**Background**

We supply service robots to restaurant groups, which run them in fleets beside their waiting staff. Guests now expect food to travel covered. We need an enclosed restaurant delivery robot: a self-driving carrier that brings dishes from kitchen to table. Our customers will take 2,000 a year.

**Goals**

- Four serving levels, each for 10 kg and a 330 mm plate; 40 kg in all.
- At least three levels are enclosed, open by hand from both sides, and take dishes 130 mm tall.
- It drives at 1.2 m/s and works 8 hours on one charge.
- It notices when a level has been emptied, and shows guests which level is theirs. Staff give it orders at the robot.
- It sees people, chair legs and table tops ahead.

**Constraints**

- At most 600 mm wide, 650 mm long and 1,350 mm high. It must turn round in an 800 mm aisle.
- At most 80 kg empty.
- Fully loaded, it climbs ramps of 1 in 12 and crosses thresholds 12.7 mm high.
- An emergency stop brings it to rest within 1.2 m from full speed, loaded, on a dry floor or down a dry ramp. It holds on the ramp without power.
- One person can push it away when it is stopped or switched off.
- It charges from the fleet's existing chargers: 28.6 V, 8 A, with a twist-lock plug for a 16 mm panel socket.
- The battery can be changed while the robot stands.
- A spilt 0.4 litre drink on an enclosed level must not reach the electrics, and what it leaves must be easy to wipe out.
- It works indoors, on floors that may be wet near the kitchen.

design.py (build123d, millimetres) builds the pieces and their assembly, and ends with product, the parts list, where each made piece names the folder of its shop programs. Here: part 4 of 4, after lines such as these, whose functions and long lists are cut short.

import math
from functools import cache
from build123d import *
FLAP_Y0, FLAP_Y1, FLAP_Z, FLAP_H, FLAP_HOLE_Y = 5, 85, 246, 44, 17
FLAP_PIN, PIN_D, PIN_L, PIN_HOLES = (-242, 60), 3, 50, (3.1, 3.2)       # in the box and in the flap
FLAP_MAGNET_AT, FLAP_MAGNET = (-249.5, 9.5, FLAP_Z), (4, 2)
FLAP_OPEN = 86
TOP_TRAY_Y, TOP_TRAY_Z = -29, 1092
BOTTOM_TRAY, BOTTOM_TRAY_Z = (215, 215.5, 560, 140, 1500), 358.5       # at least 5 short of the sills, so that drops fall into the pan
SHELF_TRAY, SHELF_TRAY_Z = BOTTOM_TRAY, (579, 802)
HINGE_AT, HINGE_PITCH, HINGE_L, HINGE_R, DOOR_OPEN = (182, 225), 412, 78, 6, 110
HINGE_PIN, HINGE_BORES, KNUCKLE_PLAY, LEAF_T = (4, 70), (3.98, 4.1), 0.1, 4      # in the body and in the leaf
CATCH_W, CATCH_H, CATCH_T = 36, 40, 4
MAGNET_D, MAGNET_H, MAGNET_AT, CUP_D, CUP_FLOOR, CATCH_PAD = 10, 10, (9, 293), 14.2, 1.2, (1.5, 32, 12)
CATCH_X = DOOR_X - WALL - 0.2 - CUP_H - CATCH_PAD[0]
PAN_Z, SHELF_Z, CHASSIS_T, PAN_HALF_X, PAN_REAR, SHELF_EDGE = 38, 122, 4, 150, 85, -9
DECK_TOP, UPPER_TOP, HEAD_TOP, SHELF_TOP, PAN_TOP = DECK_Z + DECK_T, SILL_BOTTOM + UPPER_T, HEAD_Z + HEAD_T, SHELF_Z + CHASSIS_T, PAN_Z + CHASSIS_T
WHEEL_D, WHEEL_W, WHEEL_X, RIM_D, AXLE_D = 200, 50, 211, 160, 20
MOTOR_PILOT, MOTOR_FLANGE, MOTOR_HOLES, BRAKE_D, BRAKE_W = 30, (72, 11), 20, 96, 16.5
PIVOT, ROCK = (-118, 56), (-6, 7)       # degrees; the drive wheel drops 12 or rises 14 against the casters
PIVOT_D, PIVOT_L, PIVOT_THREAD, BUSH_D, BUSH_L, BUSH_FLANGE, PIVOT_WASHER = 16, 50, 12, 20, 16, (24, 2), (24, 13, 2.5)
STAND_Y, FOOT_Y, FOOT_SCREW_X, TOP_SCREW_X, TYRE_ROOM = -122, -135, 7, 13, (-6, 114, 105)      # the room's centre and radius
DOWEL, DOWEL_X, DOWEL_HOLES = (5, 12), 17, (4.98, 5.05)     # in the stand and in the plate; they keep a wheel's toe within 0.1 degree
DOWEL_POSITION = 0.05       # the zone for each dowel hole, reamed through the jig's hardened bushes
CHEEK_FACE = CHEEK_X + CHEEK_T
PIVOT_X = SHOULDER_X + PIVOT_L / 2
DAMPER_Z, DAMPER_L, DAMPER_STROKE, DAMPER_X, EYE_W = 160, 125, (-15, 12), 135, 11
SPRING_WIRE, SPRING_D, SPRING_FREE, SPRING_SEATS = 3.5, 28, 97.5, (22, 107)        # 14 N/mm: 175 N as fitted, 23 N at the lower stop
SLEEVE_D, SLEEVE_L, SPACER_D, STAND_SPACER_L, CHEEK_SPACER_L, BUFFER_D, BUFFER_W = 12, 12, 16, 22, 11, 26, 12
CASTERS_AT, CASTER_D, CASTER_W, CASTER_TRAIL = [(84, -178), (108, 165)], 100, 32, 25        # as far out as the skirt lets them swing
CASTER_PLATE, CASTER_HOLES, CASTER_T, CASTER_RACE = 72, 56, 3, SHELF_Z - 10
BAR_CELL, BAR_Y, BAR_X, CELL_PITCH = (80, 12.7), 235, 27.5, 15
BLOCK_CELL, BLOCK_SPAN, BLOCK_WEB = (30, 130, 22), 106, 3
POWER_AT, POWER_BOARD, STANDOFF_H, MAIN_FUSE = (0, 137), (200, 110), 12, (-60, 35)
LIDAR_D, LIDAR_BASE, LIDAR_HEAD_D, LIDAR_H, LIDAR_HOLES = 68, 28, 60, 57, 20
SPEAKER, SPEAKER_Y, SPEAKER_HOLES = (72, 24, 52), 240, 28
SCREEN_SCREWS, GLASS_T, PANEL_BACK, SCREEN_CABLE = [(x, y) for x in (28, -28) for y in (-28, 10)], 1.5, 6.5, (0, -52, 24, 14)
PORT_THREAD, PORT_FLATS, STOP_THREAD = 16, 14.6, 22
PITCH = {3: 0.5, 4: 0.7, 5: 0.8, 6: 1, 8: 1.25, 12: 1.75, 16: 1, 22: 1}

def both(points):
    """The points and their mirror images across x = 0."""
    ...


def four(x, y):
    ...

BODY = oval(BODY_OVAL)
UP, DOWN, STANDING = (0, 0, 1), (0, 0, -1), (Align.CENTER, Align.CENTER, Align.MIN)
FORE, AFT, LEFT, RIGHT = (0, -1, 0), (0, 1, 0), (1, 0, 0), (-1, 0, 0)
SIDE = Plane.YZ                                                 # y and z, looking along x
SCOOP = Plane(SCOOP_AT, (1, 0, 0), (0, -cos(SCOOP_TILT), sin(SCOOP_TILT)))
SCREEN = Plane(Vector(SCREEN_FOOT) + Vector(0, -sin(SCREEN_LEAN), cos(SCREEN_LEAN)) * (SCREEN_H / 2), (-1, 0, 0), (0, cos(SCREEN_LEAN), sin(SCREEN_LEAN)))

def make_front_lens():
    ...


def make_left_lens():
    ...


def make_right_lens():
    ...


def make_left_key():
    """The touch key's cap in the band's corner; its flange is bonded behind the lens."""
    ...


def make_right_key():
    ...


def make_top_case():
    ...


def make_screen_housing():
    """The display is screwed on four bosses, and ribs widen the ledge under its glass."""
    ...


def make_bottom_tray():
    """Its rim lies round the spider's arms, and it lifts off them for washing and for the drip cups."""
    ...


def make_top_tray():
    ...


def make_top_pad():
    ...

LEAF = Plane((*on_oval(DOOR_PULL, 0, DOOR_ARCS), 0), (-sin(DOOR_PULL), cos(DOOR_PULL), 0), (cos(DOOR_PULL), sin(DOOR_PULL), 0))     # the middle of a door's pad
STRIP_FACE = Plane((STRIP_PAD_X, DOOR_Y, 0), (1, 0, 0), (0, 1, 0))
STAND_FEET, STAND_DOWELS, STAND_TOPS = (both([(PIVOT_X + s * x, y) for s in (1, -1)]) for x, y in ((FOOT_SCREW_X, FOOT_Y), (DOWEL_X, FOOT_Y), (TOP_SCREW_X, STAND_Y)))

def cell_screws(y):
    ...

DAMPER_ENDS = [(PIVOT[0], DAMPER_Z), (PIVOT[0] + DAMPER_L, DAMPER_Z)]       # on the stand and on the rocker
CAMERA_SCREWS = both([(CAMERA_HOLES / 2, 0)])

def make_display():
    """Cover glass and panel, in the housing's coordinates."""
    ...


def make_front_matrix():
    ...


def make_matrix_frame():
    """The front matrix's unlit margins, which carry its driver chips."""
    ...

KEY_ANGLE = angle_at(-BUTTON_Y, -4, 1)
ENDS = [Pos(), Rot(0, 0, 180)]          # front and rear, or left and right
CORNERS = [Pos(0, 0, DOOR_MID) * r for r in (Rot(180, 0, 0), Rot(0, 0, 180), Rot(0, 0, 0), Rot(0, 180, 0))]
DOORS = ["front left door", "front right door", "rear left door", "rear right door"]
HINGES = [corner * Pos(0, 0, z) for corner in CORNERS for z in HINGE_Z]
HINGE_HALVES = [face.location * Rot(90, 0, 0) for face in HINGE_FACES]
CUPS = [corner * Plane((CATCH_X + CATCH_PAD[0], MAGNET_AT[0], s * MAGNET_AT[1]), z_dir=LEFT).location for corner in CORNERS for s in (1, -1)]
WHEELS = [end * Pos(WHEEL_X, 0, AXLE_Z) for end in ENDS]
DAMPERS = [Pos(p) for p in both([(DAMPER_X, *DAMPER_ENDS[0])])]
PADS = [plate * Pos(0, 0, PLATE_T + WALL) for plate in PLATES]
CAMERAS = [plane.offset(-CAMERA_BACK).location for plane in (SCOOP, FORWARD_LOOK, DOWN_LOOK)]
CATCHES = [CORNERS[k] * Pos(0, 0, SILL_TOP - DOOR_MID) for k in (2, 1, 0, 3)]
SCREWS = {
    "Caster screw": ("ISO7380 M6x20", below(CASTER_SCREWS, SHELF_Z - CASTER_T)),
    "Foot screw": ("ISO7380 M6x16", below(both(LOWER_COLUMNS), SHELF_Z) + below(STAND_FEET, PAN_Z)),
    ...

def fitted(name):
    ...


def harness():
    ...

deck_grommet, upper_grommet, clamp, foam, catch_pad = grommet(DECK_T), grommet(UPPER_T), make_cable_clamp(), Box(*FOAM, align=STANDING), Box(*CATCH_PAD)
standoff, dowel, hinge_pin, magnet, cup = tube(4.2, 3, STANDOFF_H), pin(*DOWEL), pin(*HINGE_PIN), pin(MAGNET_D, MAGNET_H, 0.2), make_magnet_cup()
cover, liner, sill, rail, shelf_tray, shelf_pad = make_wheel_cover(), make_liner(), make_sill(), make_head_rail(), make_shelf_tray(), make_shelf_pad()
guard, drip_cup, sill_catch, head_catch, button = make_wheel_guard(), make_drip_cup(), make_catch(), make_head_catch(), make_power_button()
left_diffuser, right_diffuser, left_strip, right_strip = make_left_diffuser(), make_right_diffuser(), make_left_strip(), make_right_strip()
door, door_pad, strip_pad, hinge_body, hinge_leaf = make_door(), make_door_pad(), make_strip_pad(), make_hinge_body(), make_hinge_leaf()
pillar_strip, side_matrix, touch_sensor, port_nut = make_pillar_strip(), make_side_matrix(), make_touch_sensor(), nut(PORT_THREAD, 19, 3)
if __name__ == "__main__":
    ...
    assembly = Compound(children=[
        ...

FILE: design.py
        *[p * rail for p in ENDS],  # Head rail
        *[p * sill_catch for p in CATCHES[:2]],  # Catch
        *[p * head_catch for p in CATCHES[2:]],  # Head catch
        *[p * Pos(CATCH_X + CATCH_PAD[0] / 2, 0, CATCH_H - 1 - CATCH_PAD[2] / 2) * catch_pad for p in CATCHES],  # Catch pad
        Pos() * make_top_case(),  # Top case-1
        Pos() * make_front_lens(),  # Front lens-1
        Pos() * make_left_lens(),  # Left lens-1
        Pos() * make_right_lens(),  # Right lens-1
        Pos() * make_left_key(),  # Left key-1
        Pos() * make_right_key(),  # Right key-1
        Pos() * make_front_matrix(),  # Front matrix-1
        Pos() * make_matrix_frame(),  # Matrix frame-1
        *[p * side_matrix for p in ENDS],  # Side matrix
        *[Pos(s * BODY[1][0], -BODY[1][1]) * Rot(0, 0, 270 + s * (90 - KEY_ANGLE)) * touch_sensor for s in (1, -1)],  # Touch sensor
        SCREEN.location * make_screen_housing(),  # Screen housing-1
        SCREEN.location * make_display(),  # Display-1
        Pos(0, 0, BOTTOM_TRAY_Z) * make_bottom_tray(),  # Bottom tray-1
        *[Pos(0, 0, z) * shelf_tray for z in SHELF_TRAY_Z],  # Shelf tray
        Pos(0, TOP_TRAY_Y, TOP_TRAY_Z) * make_top_tray(),  # Top tray-1
        *[p * shelf_pad for p in PADS[:3]],  # Shelf pad
        PADS[3] * make_top_pad(),  # Top pad-1
        *[p * left_strip for p in ENDS],  # Left strip
        *[p * right_strip for p in ENDS],  # Right strip
        *[p * LEAF.location * door for p in CORNERS],  # Door
        *[p * LEAF.location * door_pad for p in HINGES],  # Door pad
        *[p * STRIP_FACE.location * strip_pad for p in HINGES],  # Strip pad
        *[p * HINGE_HALVES[0] * hinge_body for p in HINGES],  # Hinge body
        *[p * HINGE_HALVES[1] * hinge_leaf for p in HINGES],  # Hinge leaf
        *[p * Pos(*HINGE_AT, -HINGE_PIN[1] / 2) * hinge_pin for p in HINGES],  # Hinge pin
        *[p * cup for p in CUPS],  # Magnet cup
        *[p * Pos(0, 0, CUP_FLOOR) * magnet for p in CUPS],  # Door magnet
        *[p * s for p, s in fitted("Caster screw")],  # Caster screw
        *[p * s for p, s in fitted("Foot screw")],  # Foot screw
        *[p * s for p, s in fitted("Motor screw")],  # Motor screw
        *[p * s for p, s in fitted("Buffer screw")],  # Buffer screw
        *[p * s for p, s in fitted("Damper screw")],  # Damper screw
        *[p * s for p, s in fitted("Housing screw")],  # Housing screw
        *[p * s for p, s in fitted("Hatch screw")],  # Hatch screw
        *[p * s for p, s in fitted("Guard screw")],  # Guard screw
        *[p * s for p, s in fitted("Unit screw")],  # Unit screw
        *[p * s for p, s in fitted("Column screw")],  # Column screw
        *[p * s for p, s in fitted("Sensor screw")],  # Sensor screw
        *[p * s for p, s in fitted("Deck screw")],  # Deck screw
        *[p * s for p, s in fitted("Power board screw")],  # Power board screw
        *[p * s for p, s in fitted("Camera screw")],  # Camera screw
        *[p * s for p, s in fitted("Mount screw")],  # Mount screw
        *[p * s for p, s in fitted("Ring screw")],  # Ring screw
        *[p * s for p, s in fitted("Post screw")],  # Post screw
        *[p * s for p, s in fitted("Upper deck screw")],  # Upper deck screw
        *[p * s for p, s in fitted("Beam screw")],  # Beam screw
        *[p * s for p, s in fitted("Block cell screw")],  # Block cell screw
        *[p * s for p, s in fitted("Block stop")],  # Block stop
        *[p * s for p, s in fitted("Edge stop")],  # Edge stop
        *[p * s for p, s in fitted("Bar cell screw")],  # Bar cell screw
        *[p * s for p, s in fitted("Bar stop")],  # Bar stop
        *[p * s for p, s in fitted("Hanger screw")],  # Hanger screw
        *[p * s for p, s in fitted("Bracket screw")],  # Bracket screw
        *[p * s for p, s in fitted("Stand screw")],  # Stand screw
        *[p * s for p, s in fitted("Tray board screw")],  # Tray board screw
        *[p * s for p, s in fitted("Shell screw")],  # Shell screw
        *[p * s for p, s in fitted("Plate screw")],  # Plate screw
        *[p * s for p, s in fitted("Bottom plate screw")],  # Bottom plate screw

        *[p * s for p, s in fitted("Top plate screw")],  # Top plate screw
        *[p * s for p, s in fitted("Tray screw")],  # Tray screw
        *[p * s for p, s in fitted("Skirt screw")],  # Skirt screw
        *[p * s for p, s in fitted("Cover screw")],  # Cover screw
        *[p * s for p, s in fitted("Sill screw")],  # Sill screw
        *[p * s for p, s in fitted("Rail screw")],  # Rail screw
        *[p * s for p, s in fitted("Catch screw")],  # Catch screw
        *[p * s for p, s in fitted("Lens screw")],  # Lens screw
        *[p * s for p, s in fitted("Case screw")],  # Case screw
        *[p * s for p, s in fitted("Screen screw")],  # Screen screw
        *[p * s for p, s in fitted("Door screw")],  # Door screw
        *[p * s for p, s in fitted("Hinge screw")],  # Hinge screw
        *[p * s for p, s in fitted("Strip screw")],  # Strip screw
    ])

    # ---------------------------------------------------------------- Pieces
    def made(names, material, finish):
        return {n: {"folder": n.lower().replace(" ", "_"), "material": material, "finish": finish} for n in names.split(", ")}

    def unit(name, finish, grams, material="aluminium 6061-T6", **more):
        """A bought unit's material is that of its case"""
        return {"bought": name, "finish": finish, "material": material, "grams": grams, **more}

    def threads(d, places, z0, z1, male=False, plane=Plane.XY):
        return [{"male": male, "d": d, "pitch": PITCH[d], "from": list(plane.from_local_coords((x, y, z0))), "to": list(plane.from_local_coords((x, y, z1)))} for x, y in places]

    CHARCOAL, SMOKED, OPAL, CENTRE = "#26292e plastic", "#1c1b19 frosted clear", "#b4b2ac plastic", [(0, 0)]
    MOTOR = "8 inch hub servo motor 24 V 250 W 7 Nm, power-off brake 7 Nm 24 V 10 W with latching hand release, sealed bearings, 4096 pulse encoder, solid tyre"
    CASTER, MATRIX = "plate caster 100 mm, polyurethane tread, ball race, 70 kg", "flexible LED dot matrix 5 V 4 W with controller, RS-485"
    DAMPER = (f"hydraulic coil-over damper {DAMPER_L} between eyes, stroke {DAMPER_STROKE[1] - DAMPER_STROKE[0]}, 0.6 N s/mm, "
              f"with compression spring {SPRING_WIRE} x {SPRING_D} x {SPRING_FREE}, 14 N/mm")
    pieces = {
        **made("Front skirt, Rear skirt, Wheel cover, Flap, Port box, Liner, Top tray, Bottom tray, Shelf tray", "PC-ABS", CHARCOAL),
        **made("Front pillar, Rear pillar, Sill, Head rail, Top case, Screen housing", "PC-ABS", "white plastic"),
        **made("Door, Left strip, Right strip", "PC", SMOKED),
        **made("Left diffuser, Right diffuser, Door pad, Strip pad", "PC", OPAL),
        **made("Light ring", "PC", "#7fdcff plastic"),
        **made("Front lens", "PC", "#300408 clear"),
        **made("Left lens, Right lens, Left key, Right key", "PC", "black plastic"),
        **made("Magnet cup", "PC", "black plastic"),
        **made("Drip pan, Drip cup, Wheel guard", "PP", CHARCOAL),
        **made("Camera gasket", "foam", "black rubber"),
        **made("Lamp lens", "acrylic", "white plastic"),
        **made("Top pad, Shelf pad", "silicone", "#34373c rubber"),
        **made("Slot seal", "rubber", "black rubber"),      # neoprene, 50 Shore A
        **made("Bottom plate, Battery hatch, Catch, Head catch", "mild steel S235", "black paint"),
        **made("Rocker, Battery housing, Cell bracket, Hanger, Low mount, High mount, Screen stand", "mild steel S235", "zinc steel"),
        **made("Upper deck, Head plate", "aluminium 5052-H32", "black paint"),
        **made("Lidar deck, Tray plate, Tray spider, Bar spacer, Block spacer", "aluminium 5052-H32", "aluminium"),
        **made("Lower column, Upper column, Skirt column, Shelf rest, Pivot stand, Top block", "aluminium 6061-T6", "aluminium"),
        **made("Post, Deck beam", "aluminium 6063-T6", "aluminium"),
        **made("Hinge body, Hinge leaf", "aluminium 6063-T6", "black anodised"),
        **made("Power board, Tray board", "FR4", "green plastic"),
        "Motor stator": unit(MOTOR, "steel", 1800, "steel C45", threads=threads(6, four(MOTOR_HOLES, MOTOR_HOLES), CHEEK_FACE - WHEEL_X, CHEEK_FACE - WHEEL_X + MOTOR_FLANGE[1], plane=SIDE)),
        "Motor brake": unit(MOTOR, "zinc steel", 700, "steel C45"),
        "Motor rotor": unit(MOTOR, "black paint", 1300),
        "Tyre": unit(MOTOR, "black rubber", 600, "rubber"),
        "Caster plate": unit(CASTER, "zinc steel", 190, "mild steel S235"),
        "Caster fork": unit(CASTER, "zinc steel", 190, "mild steel S235"),
        "Caster wheel": unit(CASTER, "dark grey plastic", 200, "PA6"),
        "Pivot screw": unit(f"shoulder screw ISO 7379 {PIVOT_D} x {PIVOT_L}, M{PIVOT_THREAD}, hardened and ground", "blackened steel", 130, "alloy steel 42CrMo4", threads=threads(PIVOT_THREAD, CENTRE, 0, 18, True)),
        "Pivot bush": unit(f"flanged oil-filled bronze bush {PIVOT_D} x {BUSH_D} x {BUSH_L}", "bronze", 14, "sintered bronze"),
        "Damper body": unit(DAMPER, "black paint", 100, "steel C45"),
        "Damper rod": unit(DAMPER, "chrome", 60, "steel C45"),
        "Spring": unit(DAMPER, "zinc steel", 55, "spring steel"),
        "Buffer sleeve": unit(f"steel spacer {SPACER_D} x 8.2 x {STAND_SPACER_L}", "zinc steel", 26, "steel C45"),
        "Damper spacer": unit(f"steel spacer {SPACER_D} x 8.2 x {CHEEK_SPACER_L}", "zinc steel", 13, "steel C45"),
        "Damper sleeve": unit(f"steel spacer {SLEEVE_D} x 8.2 x {SLEEVE_L}", "zinc steel", 6, "steel C45"),
        "Buffer": unit(f"rubber buffer ring {BUFFER_D} x {SPACER_D} x {BUFFER_W}, 90 Shore A", "black rubber", 5, "rubber"),
        "Catch pad": unit("self-adhesive rubber strip 12 x 1.5", "black rubber", 1, "rubber"),
        "Plate washer": unit("heavy washer DIN 7349 M5", "zinc steel", 2.4, "mild steel S235"),
        "Skirt sleeve": unit("knurled compression limiter for M6, 8 x 3", "brass", 0.5, "brass C360"),
        "Deck grommet": unit("rubber grommet for a 30 mm hole in 5 mm", "black rubber", 3, "rubber"),
        "Upper grommet": unit("rubber grommet for a 30 mm hole in 6 mm", "black rubber", 3, "rubber"),
        "Stand grommet": unit("oblong rubber grommet for a 40 x 16 slot in 4 mm", "black rubber", 2, "rubber"),
        "Cable clamp": unit("self-adhesive flat cable clamp 64 mm", "white plastic", 3, "PA6"),
        "Battery foam": unit("self-adhesive EPDM foam tape 20 x 5", "black rubber", 2, "foam"),
        "Battery": unit("lithium-ion battery 25.2 V 30 Ah 7S, 60 A, with protection board, fuse, thermistor and RS-485 gauge", "#1f4f9c plastic", 5600, "PC-ABS"),
        "Battery plug": unit("keyed battery plug 60 A, 2 power and 3 signal contacts", "black plastic", 25, "PA6"),
        "Motor driver": unit("two-channel hub servo driver 24 V 15 A, 30 A peak, CAN, with logic supply, quick-stop input and braking resistor", "black paint", 450),
        "Computer": unit("fanless navigation computer 12 V 25 W with IMU, Wi-Fi, CAN, RS-485 and audio amplifier", "dark grey paint", 1000),
        "Lidar": unit("2D lidar 20 m, USB 5 V 2.5 W", "black plastic", 190, "PC", threads=threads(3, four(LIDAR_HOLES, LIDAR_HOLES), 0, 8)),
        "Camera": unit("stereo depth camera 90 x 25 x 25, USB 5 V 2 W", "black plastic", 72, threads=threads(3, CAMERA_SCREWS, 0, 5)),
        "Speaker": unit("boxed speaker 4 ohm 5 W", "black plastic", 80, "ABS", threads=threads(3, both([(SPEAKER_HOLES, 0)]), 0, 8)),
        "Display": unit("10.1 inch open-frame touch display 1280 x 800 with cover glass, USB-C 5 V 5 W", "black plastic", 520, "glass", threads=threads(4, SCREEN_SCREWS, PANEL_BACK, PANEL_BACK + 7)),
        "Bar cell": unit("bar load cell 30 kg 80 x 12.7 x 12.7", "aluminium", 28, threads=[t for d, s in ((4, 1), (5, -1)) for t in threads(d, [(x + s * BAR_X, 0) for x, _ in cell_screws(0)], 0, BAR_CELL[1])]),
        "Block cell": unit("single point load cell 50 kg 130 x 30 x 22", "aluminium", 175, threads=threads(6, cell_screws(0) + cell_screws(BLOCK_SPAN), 0, BLOCK_CELL[2])),
        "Stop button": unit("emergency stop button 22 mm, 2 NC, turn to release", "red plastic", 30, "PA6", threads=threads(STOP_THREAD, CENTRE, 0, -14, True)),
        "Stop collar": unit("yellow collar 40 mm for a 22 mm stop button", "yellow plastic", 1, "PC"),
        "Stop nut": unit("panel nut M22x1", "black plastic", 2, "PA6", threads=threads(STOP_THREAD, CENTRE, 0, 5)),
        "Power button": unit("latching push button switch 16 mm 36 V 10 A", "steel", 14, "stainless steel 304", threads=threads(PORT_THREAD, CENTRE, 0, -10, True)),
        "Release button": unit("latching push button switch 16 mm 36 V 10 A, yellow cap", "yellow plastic", 14, "stainless steel 304", threads=threads(PORT_THREAD, CENTRE, 0, -10, True)),
        "Charge socket": unit("twist-lock charging socket 16 mm, 3 female contacts, 10 A", "chrome", 14, "zinc", threads=threads(PORT_THREAD, CENTRE, 0, -10, True)),
        "Port nut": unit("panel nut M16x1", "chrome", 3, "brass C360", threads=threads(PORT_THREAD, CENTRE, 0, 3)),
        "Ring LED strip": unit("RGB LED strip 5 V 4 W, self-adhesive", "white plastic", 35, "PC"),
        "Pillar LED strip": unit("RGB LED strip 5 V 1 W, self-adhesive", "white plastic", 11, "PC"),
        "Front matrix": unit(MATRIX, "#d0101c plastic", 20, "PC"),
        "Matrix frame": unit(MATRIX, "black plastic", 35, "PC"),
        "Side matrix": unit("flexible LED dot matrix 5 V 3 W with controller and key input, RS-485", "black plastic", 40, "PC"),
        "Touch sensor": unit("capacitive touch sensor foil 5 V", "black plastic", 2, "PC"),
        "Hinge pin": {"bought": "ISO2338 {}x{}".format(*HINGE_PIN)},
        "Dowel": {"bought": "ISO2338 {}x{}".format(*DOWEL)},
        "Door magnet": {"bought": f"MAGNET {MAGNET_D}x{MAGNET_H}"},
        "Flap magnet": {"bought": "MAGNET {}x{}".format(*FLAP_MAGNET)},
        "Standoff": {"bought": f"STANDOFF M3x{STANDOFF_H}"},
        "Flap pin": {"bought": f"ISO2338 {PIN_D}x{PIN_L}"},
        "Caster nut": {"bought": "ISO7040 M6"},
        "Beam nut": {"bought": "ISO7040 M6"},
        "Pivot nut": {"bought": f"ISO4035 M{PIVOT_THREAD}"},
        "Pivot washer": {"bought": f"ISO7089 M{PIVOT_THREAD}"},     # 300 HV: it spreads the shoulder's load over four times the area of the cheek
        "Bar stop nut": {"bought": "ISO4032 M4"},
        "Block stop nut": {"bought": "ISO4032 M6"},
        "Edge stop nut": {"bought": "ISO4032 M6"},
        **{name: {"bought": size, **({"finish": "stainless steel"} if name in ("Door screw", "Hinge screw") else {})} for name, (size, _) in SCREWS.items()},
    }

    def no(names, *numbers):
        return [f"{name}-{k}" for name in names.split(", ") for k in numbers or [1]]

    def nth(k, each):
        """The numbers of the k-th lot of so many copies."""
        return range(k * each + 1, (k + 1) * each + 1)

    # ---------------------------------------------------------------- What moves
    SIDES = ["left", "right"]
    bodies, joints, stops, loops, springs = {"frame": []}, [], [], [], []
    # The floor holds a rocker level against its spring; it swings where its wheel meets a step or a dip
    for k, side in enumerate(SIDES):
        arm, (eye, tip) = f"{side} rocker", ([DAMPERS[k].position.X, *p] for p in DAMPER_ENDS)
        bodies[arm] = no("Rocker, Motor stator, Motor brake, Pivot screw, Pivot washer, Pivot nut, Damper spacer, Damper screw", k + 1) + no("Damper sleeve", k + 3) + no("Motor screw", *nth(k, 4))
        bodies[f"{side} wheel"], bodies[f"{side} damper"], bodies[f"{side} damper rod"] = no("Motor rotor, Tyre", k + 1), no("Damper body", k + 1), no("Damper rod", k + 1)
        joints += [{"name": arm, "type": "hinge", "on": "frame", "moves": arm, "at": [(1, -1)[k] * PIVOT_X, *PIVOT], "axis": LEFT, "range": ROCK, "holds_by": "load"},
                   {"name": f"{side} wheel", "type": "hinge", "on": arm, "moves": f"{side} wheel", "at": list(WHEELS[k].position), "axis": LEFT},
                   {"name": f"{side} damper", "type": "hinge", "on": "frame", "moves": f"{side} damper", "at": eye, "axis": LEFT},
                   {"name": f"{side} damper rod", "type": "slide", "on": f"{side} damper", "moves": f"{side} damper rod", "at": tip, "axis": AFT, "range": DAMPER_STROKE}]
        loops.append({"between": [f"{side} damper rod", arm], "at": tip, "axis": LEFT})
        stops += [{"joint": arm, "at": end, "between": no("Rocker, Buffer", k + 1)} for end in ROCK]
        first, last = (list((DAMPERS[k] * Pos(0, y)).position) for y in SPRING_SEATS)
        springs.append({"copy": f"Spring-{k + 1}", "from": [f"{side} damper", first], "to": [f"{side} damper rod", last]})
    for k, (x, y) in enumerate(both(CASTERS_AT), 1):
        bodies[f"caster fork {k}"], bodies[f"caster wheel {k}"] = no("Caster fork", k), no("Caster wheel", k)
        joints += [{"name": f"caster swivel {k}", "type": "hinge", "on": "frame", "moves": f"caster fork {k}", "at": [x, y, CASTER_RACE], "axis": UP},
                   {"name": f"caster wheel {k}", "type": "hinge", "on": f"caster fork {k}", "moves": f"caster wheel {k}", "at": [x, y + CASTER_TRAIL, CASTER_D / 2], "axis": LEFT}]
    # A hand swings the doors and the flap. Shut, their magnets hold them: 8 N at a door's edge, against 1 N when the robot brakes
    for k, name in enumerate(DOORS):
        bodies[name] = no("Door", k + 1) + no("Door pad, Hinge leaf, Magnet cup, Door magnet", *nth(k, 2)) + no("Door screw", *nth(k, 6))
        barrel = Plane(CORNERS[k] * Pos(*HINGE_AT))
        joints.append({"name": name, "type": "hinge", "on": "frame", "moves": name, "at": list(barrel.origin), "axis": [round(v) for v in barrel.z_dir], "range": [0, DOOR_OPEN], "holds_by": "hand"})
        stops += [{"joint": name, "at": 0, "between": no("Magnet cup", 2 * k + 1) + no("Catch pad", (1, 4, 3, 2)[k])}, {"joint": name, "at": DOOR_OPEN, "between": no("Hinge leaf, Hinge body", 2 * k + 1)}]
    bodies["flap"] = no("Flap, Flap magnet")
    joints.append({"name": "flap", "type": "hinge", "on": "frame", "moves": "flap", "at": [*FLAP_PIN, FLAP_Z], "axis": DOWN, "range": [0, FLAP_OPEN], "holds_by": "hand"})
    stops += [{"joint": "flap", "at": 0, "between": no("Flap magnet", 1, 2)}, {"joint": "flap", "at": FLAP_OPEN, "between": no("Flap, Port box")}]

    joins = [
        *[[c, f"Pivot stand-{k}", "press"] for k in (1, 2) for c in no("Pivot bush, Dowel", k, k + 2)],
        *[[*no("Buffer, Buffer sleeve", k), "press"] for k in (1, 2)],
        *[[*no("Hinge pin, Hinge body", k), "press"] for k in nth(0, 8)],
        *[[c, "Lidar deck-1", "press"] for c in no("Standoff", *nth(0, 6)) + no("Deck grommet", *nth(0, 5))],
        *[[c, "Upper deck-1", "press"] for c in no("Upper grommet", 1, 2)],
        ["Battery plug-1", "Battery-1", "press"],
        ["Stand grommet-1", "Screen stand-1", "press"],
        *[[c, f"{end} skirt-1", "press"] for k, end in enumerate(("Front", "Rear")) for c in no("Skirt sleeve", *nth(k, 2))],
        *[[f"Battery foam-{k}", seat, "glue"] for k, seat in enumerate(no("Battery housing, Battery housing, Bottom plate"), 1)],
        *[[*no("Cable clamp, Cell bracket", k), "glue"] for k in nth(0, 4)],
        *[[f"Catch pad-{k}", seat, "glue"] for k, seat in enumerate(no("Catch, Head catch", 1, 2), 1)],
        *[[f"Pillar LED strip-{k}", f"Post-{n}", "glue"] for k, n in enumerate((1, 3, 4, 2), 1)],
        *[[c, f"{end} pillar-1", "glue"] for k, end in enumerate(("Front", "Rear"), 1) for c in no("Left diffuser, Right diffuser", k)],
        *[[c, f"Liner-{k + 1}", "glue"] for k in range(2) for c in no("Lamp lens", *nth(k, 3))],
        *[[c, f"Liner-{k + 1}", "glue"] for k in range(2) for c in no("Slot seal", k + 1, k + 3)],
        *[[c, f"Door-{k + 1}", "glue"] for k in range(4) for c in no("Magnet cup", *nth(k, 2))],
        *[[*no("Door magnet, Magnet cup", k), "glue"] for k in nth(0, 8)],
        *[[*pair, "glue"] for k, s in enumerate(("Left", "Right"), 1) for pair in ((f"{s} key-1", f"{s} lens-1"), (f"Side matrix-{k}", f"{s} lens-1"), (f"Touch sensor-{k}", f"{s} key-1"))],
        *[[*no(pair), "glue"] for pair in ("Ring LED strip, Light ring", "Matrix frame, Front lens", "Camera gasket, Camera", "Port box, Rear skirt", "Flap pin, Port box", "Flap magnet, Flap")],
        *[[f"Shelf pad-{k}", tray, "rests"] for k, tray in enumerate(no("Bottom tray") + no("Shelf tray", 1, 2), 1)],
        ["Top pad-1", "Top tray-1", "rests"],
        ["Bottom tray-1", "Tray spider-1", "rests"],
        *[[c, "Drip pan-1", "rests"] for c in no("Drip cup", 1, 2)],
        ["Flap magnet-2", "Port box-1", "glue"],
    ]

    # ---------------------------------------------------------------- Order of assembly
    def put(copies, way=UP, travel=60):
        return {"put": copies, "from": [round(v, 4) for v in way], "travel": travel}

    def led(copies, *path):
        return {"put": copies, "path": [list(move) for move in path]}

    def drive(name, numbers=None, clear=6):
        """Steps for screws, each from the side of its head."""
        size, places = SCREWS[name]
        ways = {}
        for k in numbers or range(1, len(places) + 1):
            ways.setdefault(tuple(round(v, 4) for v in Plane(places[k - 1]).z_dir), []).append(f"{name}-{k}")
        return [put(copies, way, float(size.split("x")[1]) + clear) for way, copies in ways.items()]

    def aside(name, steps, way=UP, travel=150):
        """A sub-assembly, and its way in."""
        return [{"group": name, "steps": steps}, put([f"@{name}"], way, travel)]

    def drive_unit(k):
        n, out, inward = k + 1, (LEFT, RIGHT)[k], (RIGHT, LEFT)[k]
        steps = [put(no("Pivot stand", n)), put(no("Pivot bush", n), out), put(no("Pivot bush", n + 2), inward), put(no("Dowel", n, n + 2), DOWN),
                 put(no("Pivot screw", n), out, 80), put(no("Pivot washer", n), inward, 25), put(no("Rocker", n), inward, 100), put(no("Pivot nut", n), inward, 15),
                 *aside(f"{SIDES[k]} buffer", [put(no("Buffer sleeve", n)), put(no("Buffer", n), out)], inward), put(no("Damper spacer", n), inward), put(no("Damper sleeve", n, n + 2), inward),
                 put(no("Damper body, Damper rod, Spring", n), inward), *drive("Buffer screw", [n]), *drive("Damper screw", [n]),
                 put(no("Motor stator, Motor brake, Motor rotor, Tyre", n), out, 100), *drive("Motor screw", nth(k, 4))]
        return [{"group": f"{SIDES[k]} drive", "steps": steps}, led([f"@{SIDES[k]} drive"], (0, 0, CHASSIS_T + 1), Vector(out) * 120)]

    def camera_on(number):
        return [put(no("Camera", number), Plane(CAMERAS[number - 1]).z_dir, 4), *drive("Camera screw", nth(number - 1, 2))]

    def weighing_arm(k):
        steps = [put(no("Cell bracket", k + 1)), *drive("Bar stop", [k + 1]), put(no("Bar stop nut", k + 1), DOWN, 10), put(no("Bar spacer", k + 1)), put(no("Bar cell", k + 1)), *drive("Bar cell screw", nth(k, 2)),
                 put(no("Hanger", k + 1)), *drive("Hanger screw", nth(k, 2)), put(no("Cable clamp", k + 1), (FORE, AFT)[k % 2])]
        return aside(f"weighing arm {k + 1}", steps, (FORE, AFT)[k % 2], 100)

    def block_cell_on(k):
        return [*drive("Block stop", [k + 1]), put(no("Block stop nut", k + 1), DOWN, 10), put(no("Block spacer", k + 1)), put(no("Block cell", k + 1)), *drive("Block cell screw", nth(k, 2))]

    def pillar(k, end):
        out, inward = (FORE, AFT)[k], (AFT, FORE)[k]
        shell = [put(no(f"{end} pillar")), put(no("Left diffuser, Right diffuser", k + 1), inward)]
        lining = {"group": f"{end} liner", "steps": [put(no("Liner", k + 1)), put(no("Lamp lens", *nth(k, 3)), out)]}
        return [*aside(f"{end} shell", shell, out), lining, led([f"@{end} liner"], Vector(inward) * 90, (400, 0, 0)), *drive("Shell screw", nth(k, 6)),
                led(no("Slot seal", k + 1, k + 3), Vector(inward) * 90, (400, 0, 0))]

    def sideways(copies, lift=60, way=LEFT):
        """In through a flank's window, and down."""
        return led(copies, (0, 0, lift), Vector(way) * 520)

    def shelf(k):
        fixing = [led(no(name, *nth(k, 4)), (0, 0, -45), (400, 0, 0)) for name in ("Plate washer", "Plate screw")]
        return [sideways(no("Tray plate", k + 1)), *fixing, sideways(no("Shelf tray", k + 1)), *drive("Tray screw", nth(k, 4))]

    def catches_on(k, name, way):
        return [put(no(name, 1, 2), way), *drive("Catch screw", nth(k, 4)), put(no("Catch pad", 2 * k + 1), LEFT), put(no("Catch pad", 2 * k + 2), RIGHT)]

    def side_lens(k, side):
        inward = (RIGHT, LEFT)[k]
        return aside(f"{side} display", [put(no(f"{side} lens")), put(no(f"{side} key"), inward), put(no("Side matrix, Touch sensor", k + 1), inward)], DOWN)

    def hinge(n, out):
        return aside(f"hinge {n}", [put(no("Hinge body", n)), put(no("Hinge leaf", n), out), put(no("Hinge pin", n), UP, 80)], out)

    def strip_on(k, strip):
        pair, out = nth(k, 2), (LEFT, RIGHT)[k % 2]
        return aside(f"hinge strip {k + 1}", [put([strip]), *[step for n in pair for step in hinge(n, out)], put(no("Strip pad", *pair), (FORE, AFT)[k // 2]), *drive("Hinge screw", nth(k, 6))], out, 220)

    def door_on(k):
        pair, out, side = nth(k, 2), Plane(CORNERS[k] * LEAF.location).z_dir, (LEFT, RIGHT)[k % 2]
        cups = [step for n in pair for step in aside(f"magnet {n}", [put(no("Magnet cup", n)), put(no("Door magnet", n), side)], -Vector(side), 30)]
        return [*aside(f"leaf {k + 1}", [put(no("Door", k + 1)), *cups], out, 250), put(no("Door pad", *pair), out), *drive("Door screw", nth(k, 6))]

    order = [
        put(no("Bottom plate")), put(no("Lower column", *nth(0, 8))), *drive("Foot screw", nth(0, 8)), put(no("Caster plate, Caster fork, Caster wheel", *nth(0, 4)), DOWN), *drive("Caster screw"),
        put(no("Caster nut", *nth(0, 16)), UP, 15), put(no("Motor driver")), *drive("Unit screw", nth(0, 4)), put(no("Battery foam", 3), AFT, 200),
        *aside("battery bay", [put(no("Battery housing")), put(no("Battery foam", 1, 2), DOWN, 130)], UP, 160), *drive("Housing screw"), *drive_unit(0), *drive_unit(1), *drive("Foot screw", nth(2, 4)),
        *aside("deck", [put(no("Lidar deck")), put(no("Standoff", *nth(0, 6)) + no("Skirt column", *nth(0, 4)), DOWN), *drive("Deck screw", nth(0, 4)),
                        put(no("Deck grommet", *nth(0, 5)) + no("Upper column", *nth(0, 6)) + no("Lidar, Speaker, Computer")), *drive("Column screw"), *drive("Sensor screw"), *drive("Unit screw", nth(1, 4)),
                        put(no("Power board") + no("Wheel guard", 1, 2)), *drive("Power board screw"), *drive("Guard screw")], UP, 200), *drive("Deck screw", range(5, 17)),
        *aside("low camera", [put(no("Low mount")), *camera_on(1), put(no("Camera gasket"), SCOOP.z_dir)], FORE), *drive("Mount screw", (1, 2)),
        *aside("tower", [put(no("Upper deck")), put(no("Upper grommet, Deck beam", 1, 2) + no("Light ring"), DOWN), *drive("Ring screw"), put(no("Ring LED strip"), DOWN), *drive("Upper deck screw", range(7, 11)),
                         put(no("Beam nut", *nth(0, 4)), DOWN, 45), put(no("Post", *nth(0, 4))), *drive("Post screw", nth(0, 8)), *block_cell_on(0),
                         *drive("Edge stop"), put(no("Edge stop nut", *nth(0, 4)), DOWN, 10), *catches_on(0, "Catch", UP)]), *drive("Upper deck screw", nth(0, 6)), put(no("Drip pan"), UP, 750),
        put(no("Pillar LED strip", 1, 2), LEFT), put(no("Pillar LED strip", 3, 4), RIGHT), *[step for k in range(4) for step in weighing_arm(k)],
        put(no("Shelf rest", *nth(0, 4)), AFT), put(no("Shelf rest", *nth(1, 4)), FORE), *drive("Bracket screw"),
        put(no("Tray board", *nth(0, 3)), FORE), put(no("Tray board", *nth(1, 3)), AFT), *drive("Tray board screw"),
        *aside("high cameras", [put(no("High mount")), *camera_on(3), *camera_on(2)], AFT), *drive("Mount screw", (3, 4)),
        *aside("head", [put(no("Head plate")), put(no("Deck beam", 3, 4)), *drive("Beam screw"), put(no("Beam nut", *range(5, 15)), UP, 45), *block_cell_on(1), *catches_on(1, "Head catch", DOWN),
                        put(no("Screen stand")), *drive("Stand screw"), put(no("Stand grommet"), DOWN)]),
        *drive("Post screw", nth(1, 8)),
        # The harness is threaded through the stand's grommet, laid over the boards, plugged and clamped here, while the pillars are open
        put(no("Battery"), AFT, 400), led(no("Battery hatch"), (0, 0, CHASSIS_T + 0.5), (0, 250, 0)), *drive("Hatch screw"), put(no("Battery plug"), AFT, 220),
        put(no("Wheel cover", 1), LEFT), put(no("Wheel cover", 2), RIGHT), *drive("Cover screw"), *aside("front cover", [put(no("Front skirt")), put(no("Skirt sleeve", 1, 2), DOWN)], FORE, 300),
        *aside("port", [put(no("Port box")), put(no("Charge socket, Power button, Release button"), RIGHT), put(no("Port nut", 1, 2, 3), LEFT), put(no("Flap magnet", 2), RIGHT),
                        *aside("flap", [put(no("Flap")), put(no("Flap magnet"), LEFT)], RIGHT), put(no("Flap pin"))])[:1],
        *aside("rear cover", [put(no("Rear skirt")), put(no("Skirt sleeve", 3, 4), DOWN), put(["@port"], LEFT), put(no("Stop collar"), AFT), put(no("Stop button"), AFT), put(no("Stop nut"), FORE)], AFT, 300), *drive("Skirt screw"),
        *pillar(0, "Front"), *pillar(1, "Rear"), put(no("Sill, Head rail", 1), LEFT, 100), put(no("Sill, Head rail", 2), RIGHT, 100), *drive("Sill screw", clear=80), *drive("Rail screw"),
        sideways(no("Block spacer", 3)), sideways(no("Tray spider")), *drive("Bottom plate screw", clear=60), *shelf(0), *shelf(1),
        sideways(no("Drip cup", 1), 120), sideways(no("Drip cup", 2), 120, RIGHT), sideways(no("Bottom tray")), sideways(no("Shelf pad", 1, 2, 3)),
        put(no("Screen housing"), UP, 150), put(no("Display"), SCREEN.z_dir), *drive("Screen screw"),
        *aside("lid", [put(no("Top case")), *aside("front display", [put(no("Front lens")), put(no("Front matrix, Matrix frame"), AFT)], DOWN), *side_lens(0, "Left"), *side_lens(1, "Right"), *drive("Lens screw")],
               SCREEN.y_dir, 220),
        *drive("Case screw"), put(no("Top block")), put(no("Tray plate", 3)), *drive("Top plate screw"), put(no("Top tray"), SCREEN.y_dir, 180), *drive("Tray screw", nth(2, 4)), put(no("Top pad"), UP, 150),
        *[step for k, strip in enumerate(("Left strip-1", "Right strip-1", "Right strip-2", "Left strip-2")) for step in strip_on(k, strip)], *drive("Strip screw", clear=50),
        *[step for k in range(4) for step in door_on(k)],
    ]

    product = {
        "name": "Enclosed restaurant delivery robot",
        "yearly": 2000,
        "pieces": pieces, "bodies": bodies, "joins": joins, "joints": joints, "stops": stops, "loops": loops, "springs": springs,
        "drives": [{"joint": f"{side} wheel", "by": no("Motor stator, Motor rotor", k), "rated": 7, "peak": 18, "speed": 690, "brake": True} for k, side in enumerate(SIDES, 1)],
        "rolls": {"along": FORE, "wheels": [[f"{side} wheel", f"Tyre-{k}"] for k, side in enumerate(SIDES, 1)] + [[f"caster wheel {k}", f"Caster wheel-{k}"] for k in nth(0, 4)]},
        "tools": [{"on": tray, "at": list(pad.position), "payload_kg": 10} for tray, pad in zip(("Bottom tray-1", "Shelf tray-1", "Shelf tray-2", "Top tray-1"), PADS)],
        "carries": [{"on": [tray], "newtons": 100} for tray in ("Bottom tray-1", "Shelf tray-1", "Shelf tray-2", "Top tray-1")],
        # Battery rail, 25.2 V, 40 A fuse: battery > power board > two stop relays in series > motor driver (two cores of 6 mm2) > each hub motor (phases, Hall sensors and encoder in one cable;
        #   10 A, 25 A peak). At 18 Nm and full speed the two motors draw 37 A from this rail. A resistor across the second relay charges the driver before that relay closes.
        # Charging rail, 28.6 V 8 A, 10 A fuse: socket behind the flap > blocking diodes > battery. The plug's pilot contact holds both relays and both brakes off, and tells the base controller.
        # Logic rail, 25.2 V 4.7 A, 7.5 A fuse, through the power button: both converters, the driver's logic, the relays' coils and the brakes (0.42 A each, on a plug each).
        #   One NC contact of the stop button feeds the first relay, the brakes and the driver's quick-stop input; the other is the second relay's return. Without current the brakes hold.
        #   The stop is of category 1: the brakes fall at once, through a 20 V clamp, the driver brakes the motors, and both relays open about 2 s later, when their capacitors run down.
        #   The base controller reads that contact and the rail behind each relay, and closes them again only after a reset on the screen.
        # Release rail, 25.2 V 0.84 A, 1.5 A resettable fuse, ahead of the power button and the stop button: release button behind the flap > both brakes. It holds both relays off,
        #   so one person can push a stopped or switched-off robot, and it can't drive meanwhile. With no battery, each brake's lever is latched open, one after the other.
        # 12 V, 3.6 A of 5: computer. Its USB ports feed and read the lidar, the three cameras and the display; its amplifier drives the speaker; CAN reaches the motor driver.
        # 5 V, 4.5 A of 5: base controller, and four branches with a resettable fuse each: ring strip 0.8 A (fuse 1.1 A); head lead 2 A (3 A), to the three dot matrices and their touch keys;
        #   two buses of 0.85 A (1.25 A) up the pillars to the six tray boards, which read the load cells and drive the tray lamps and pillar strips.
        #   One board serves all six places: straps give it its address, and some of its plugs stay empty.
        # RS-485 joins the computer to the base controller, the battery's gauge, the matrices and the tray boards. Plugs of different rails differ in kind or in poles.
        # The power board's standoffs join its ground to the bare lidar deck; the seats of columns and posts are masked from the powder, and carry it up the tower.
        # The plugs on the leads' ends aren't drawn
        "cables": harness(),
        "tolerances": {"Bottom plate": {"features": [{"at": [x, y, PAN_Z + CHASSIS_T / 2], "position": DOWEL_POSITION} for x, y in STAND_DOWELS]},
                       "Pivot stand": {"features": [{"at": [x, y, PAN_TOP + CHASSIS_T], "position": DOWEL_POSITION} for x, y in both([(DOWEL_X, FOOT_Y)])]}},
        "order": order,
        "show": [
            {"light": True, "seconds": 0.5},
            {"move": {"roll": 600}, "seconds": 2},
            {"move": {DOORS[0]: 95, DOORS[2]: 95}, "seconds": 1},
            {"move": {DOORS[1]: 95, DOORS[3]: 95}, "seconds": 1},
            {"move": {name: 0 for name in DOORS}, "seconds": 1},
            {"move": {"roll": 1000}, "seconds": 1.5},
        ],
        "spec": {"size": [530, 580, 1220], "grams": 72000, "volts": 25.2, "run_hours": 4},
    }
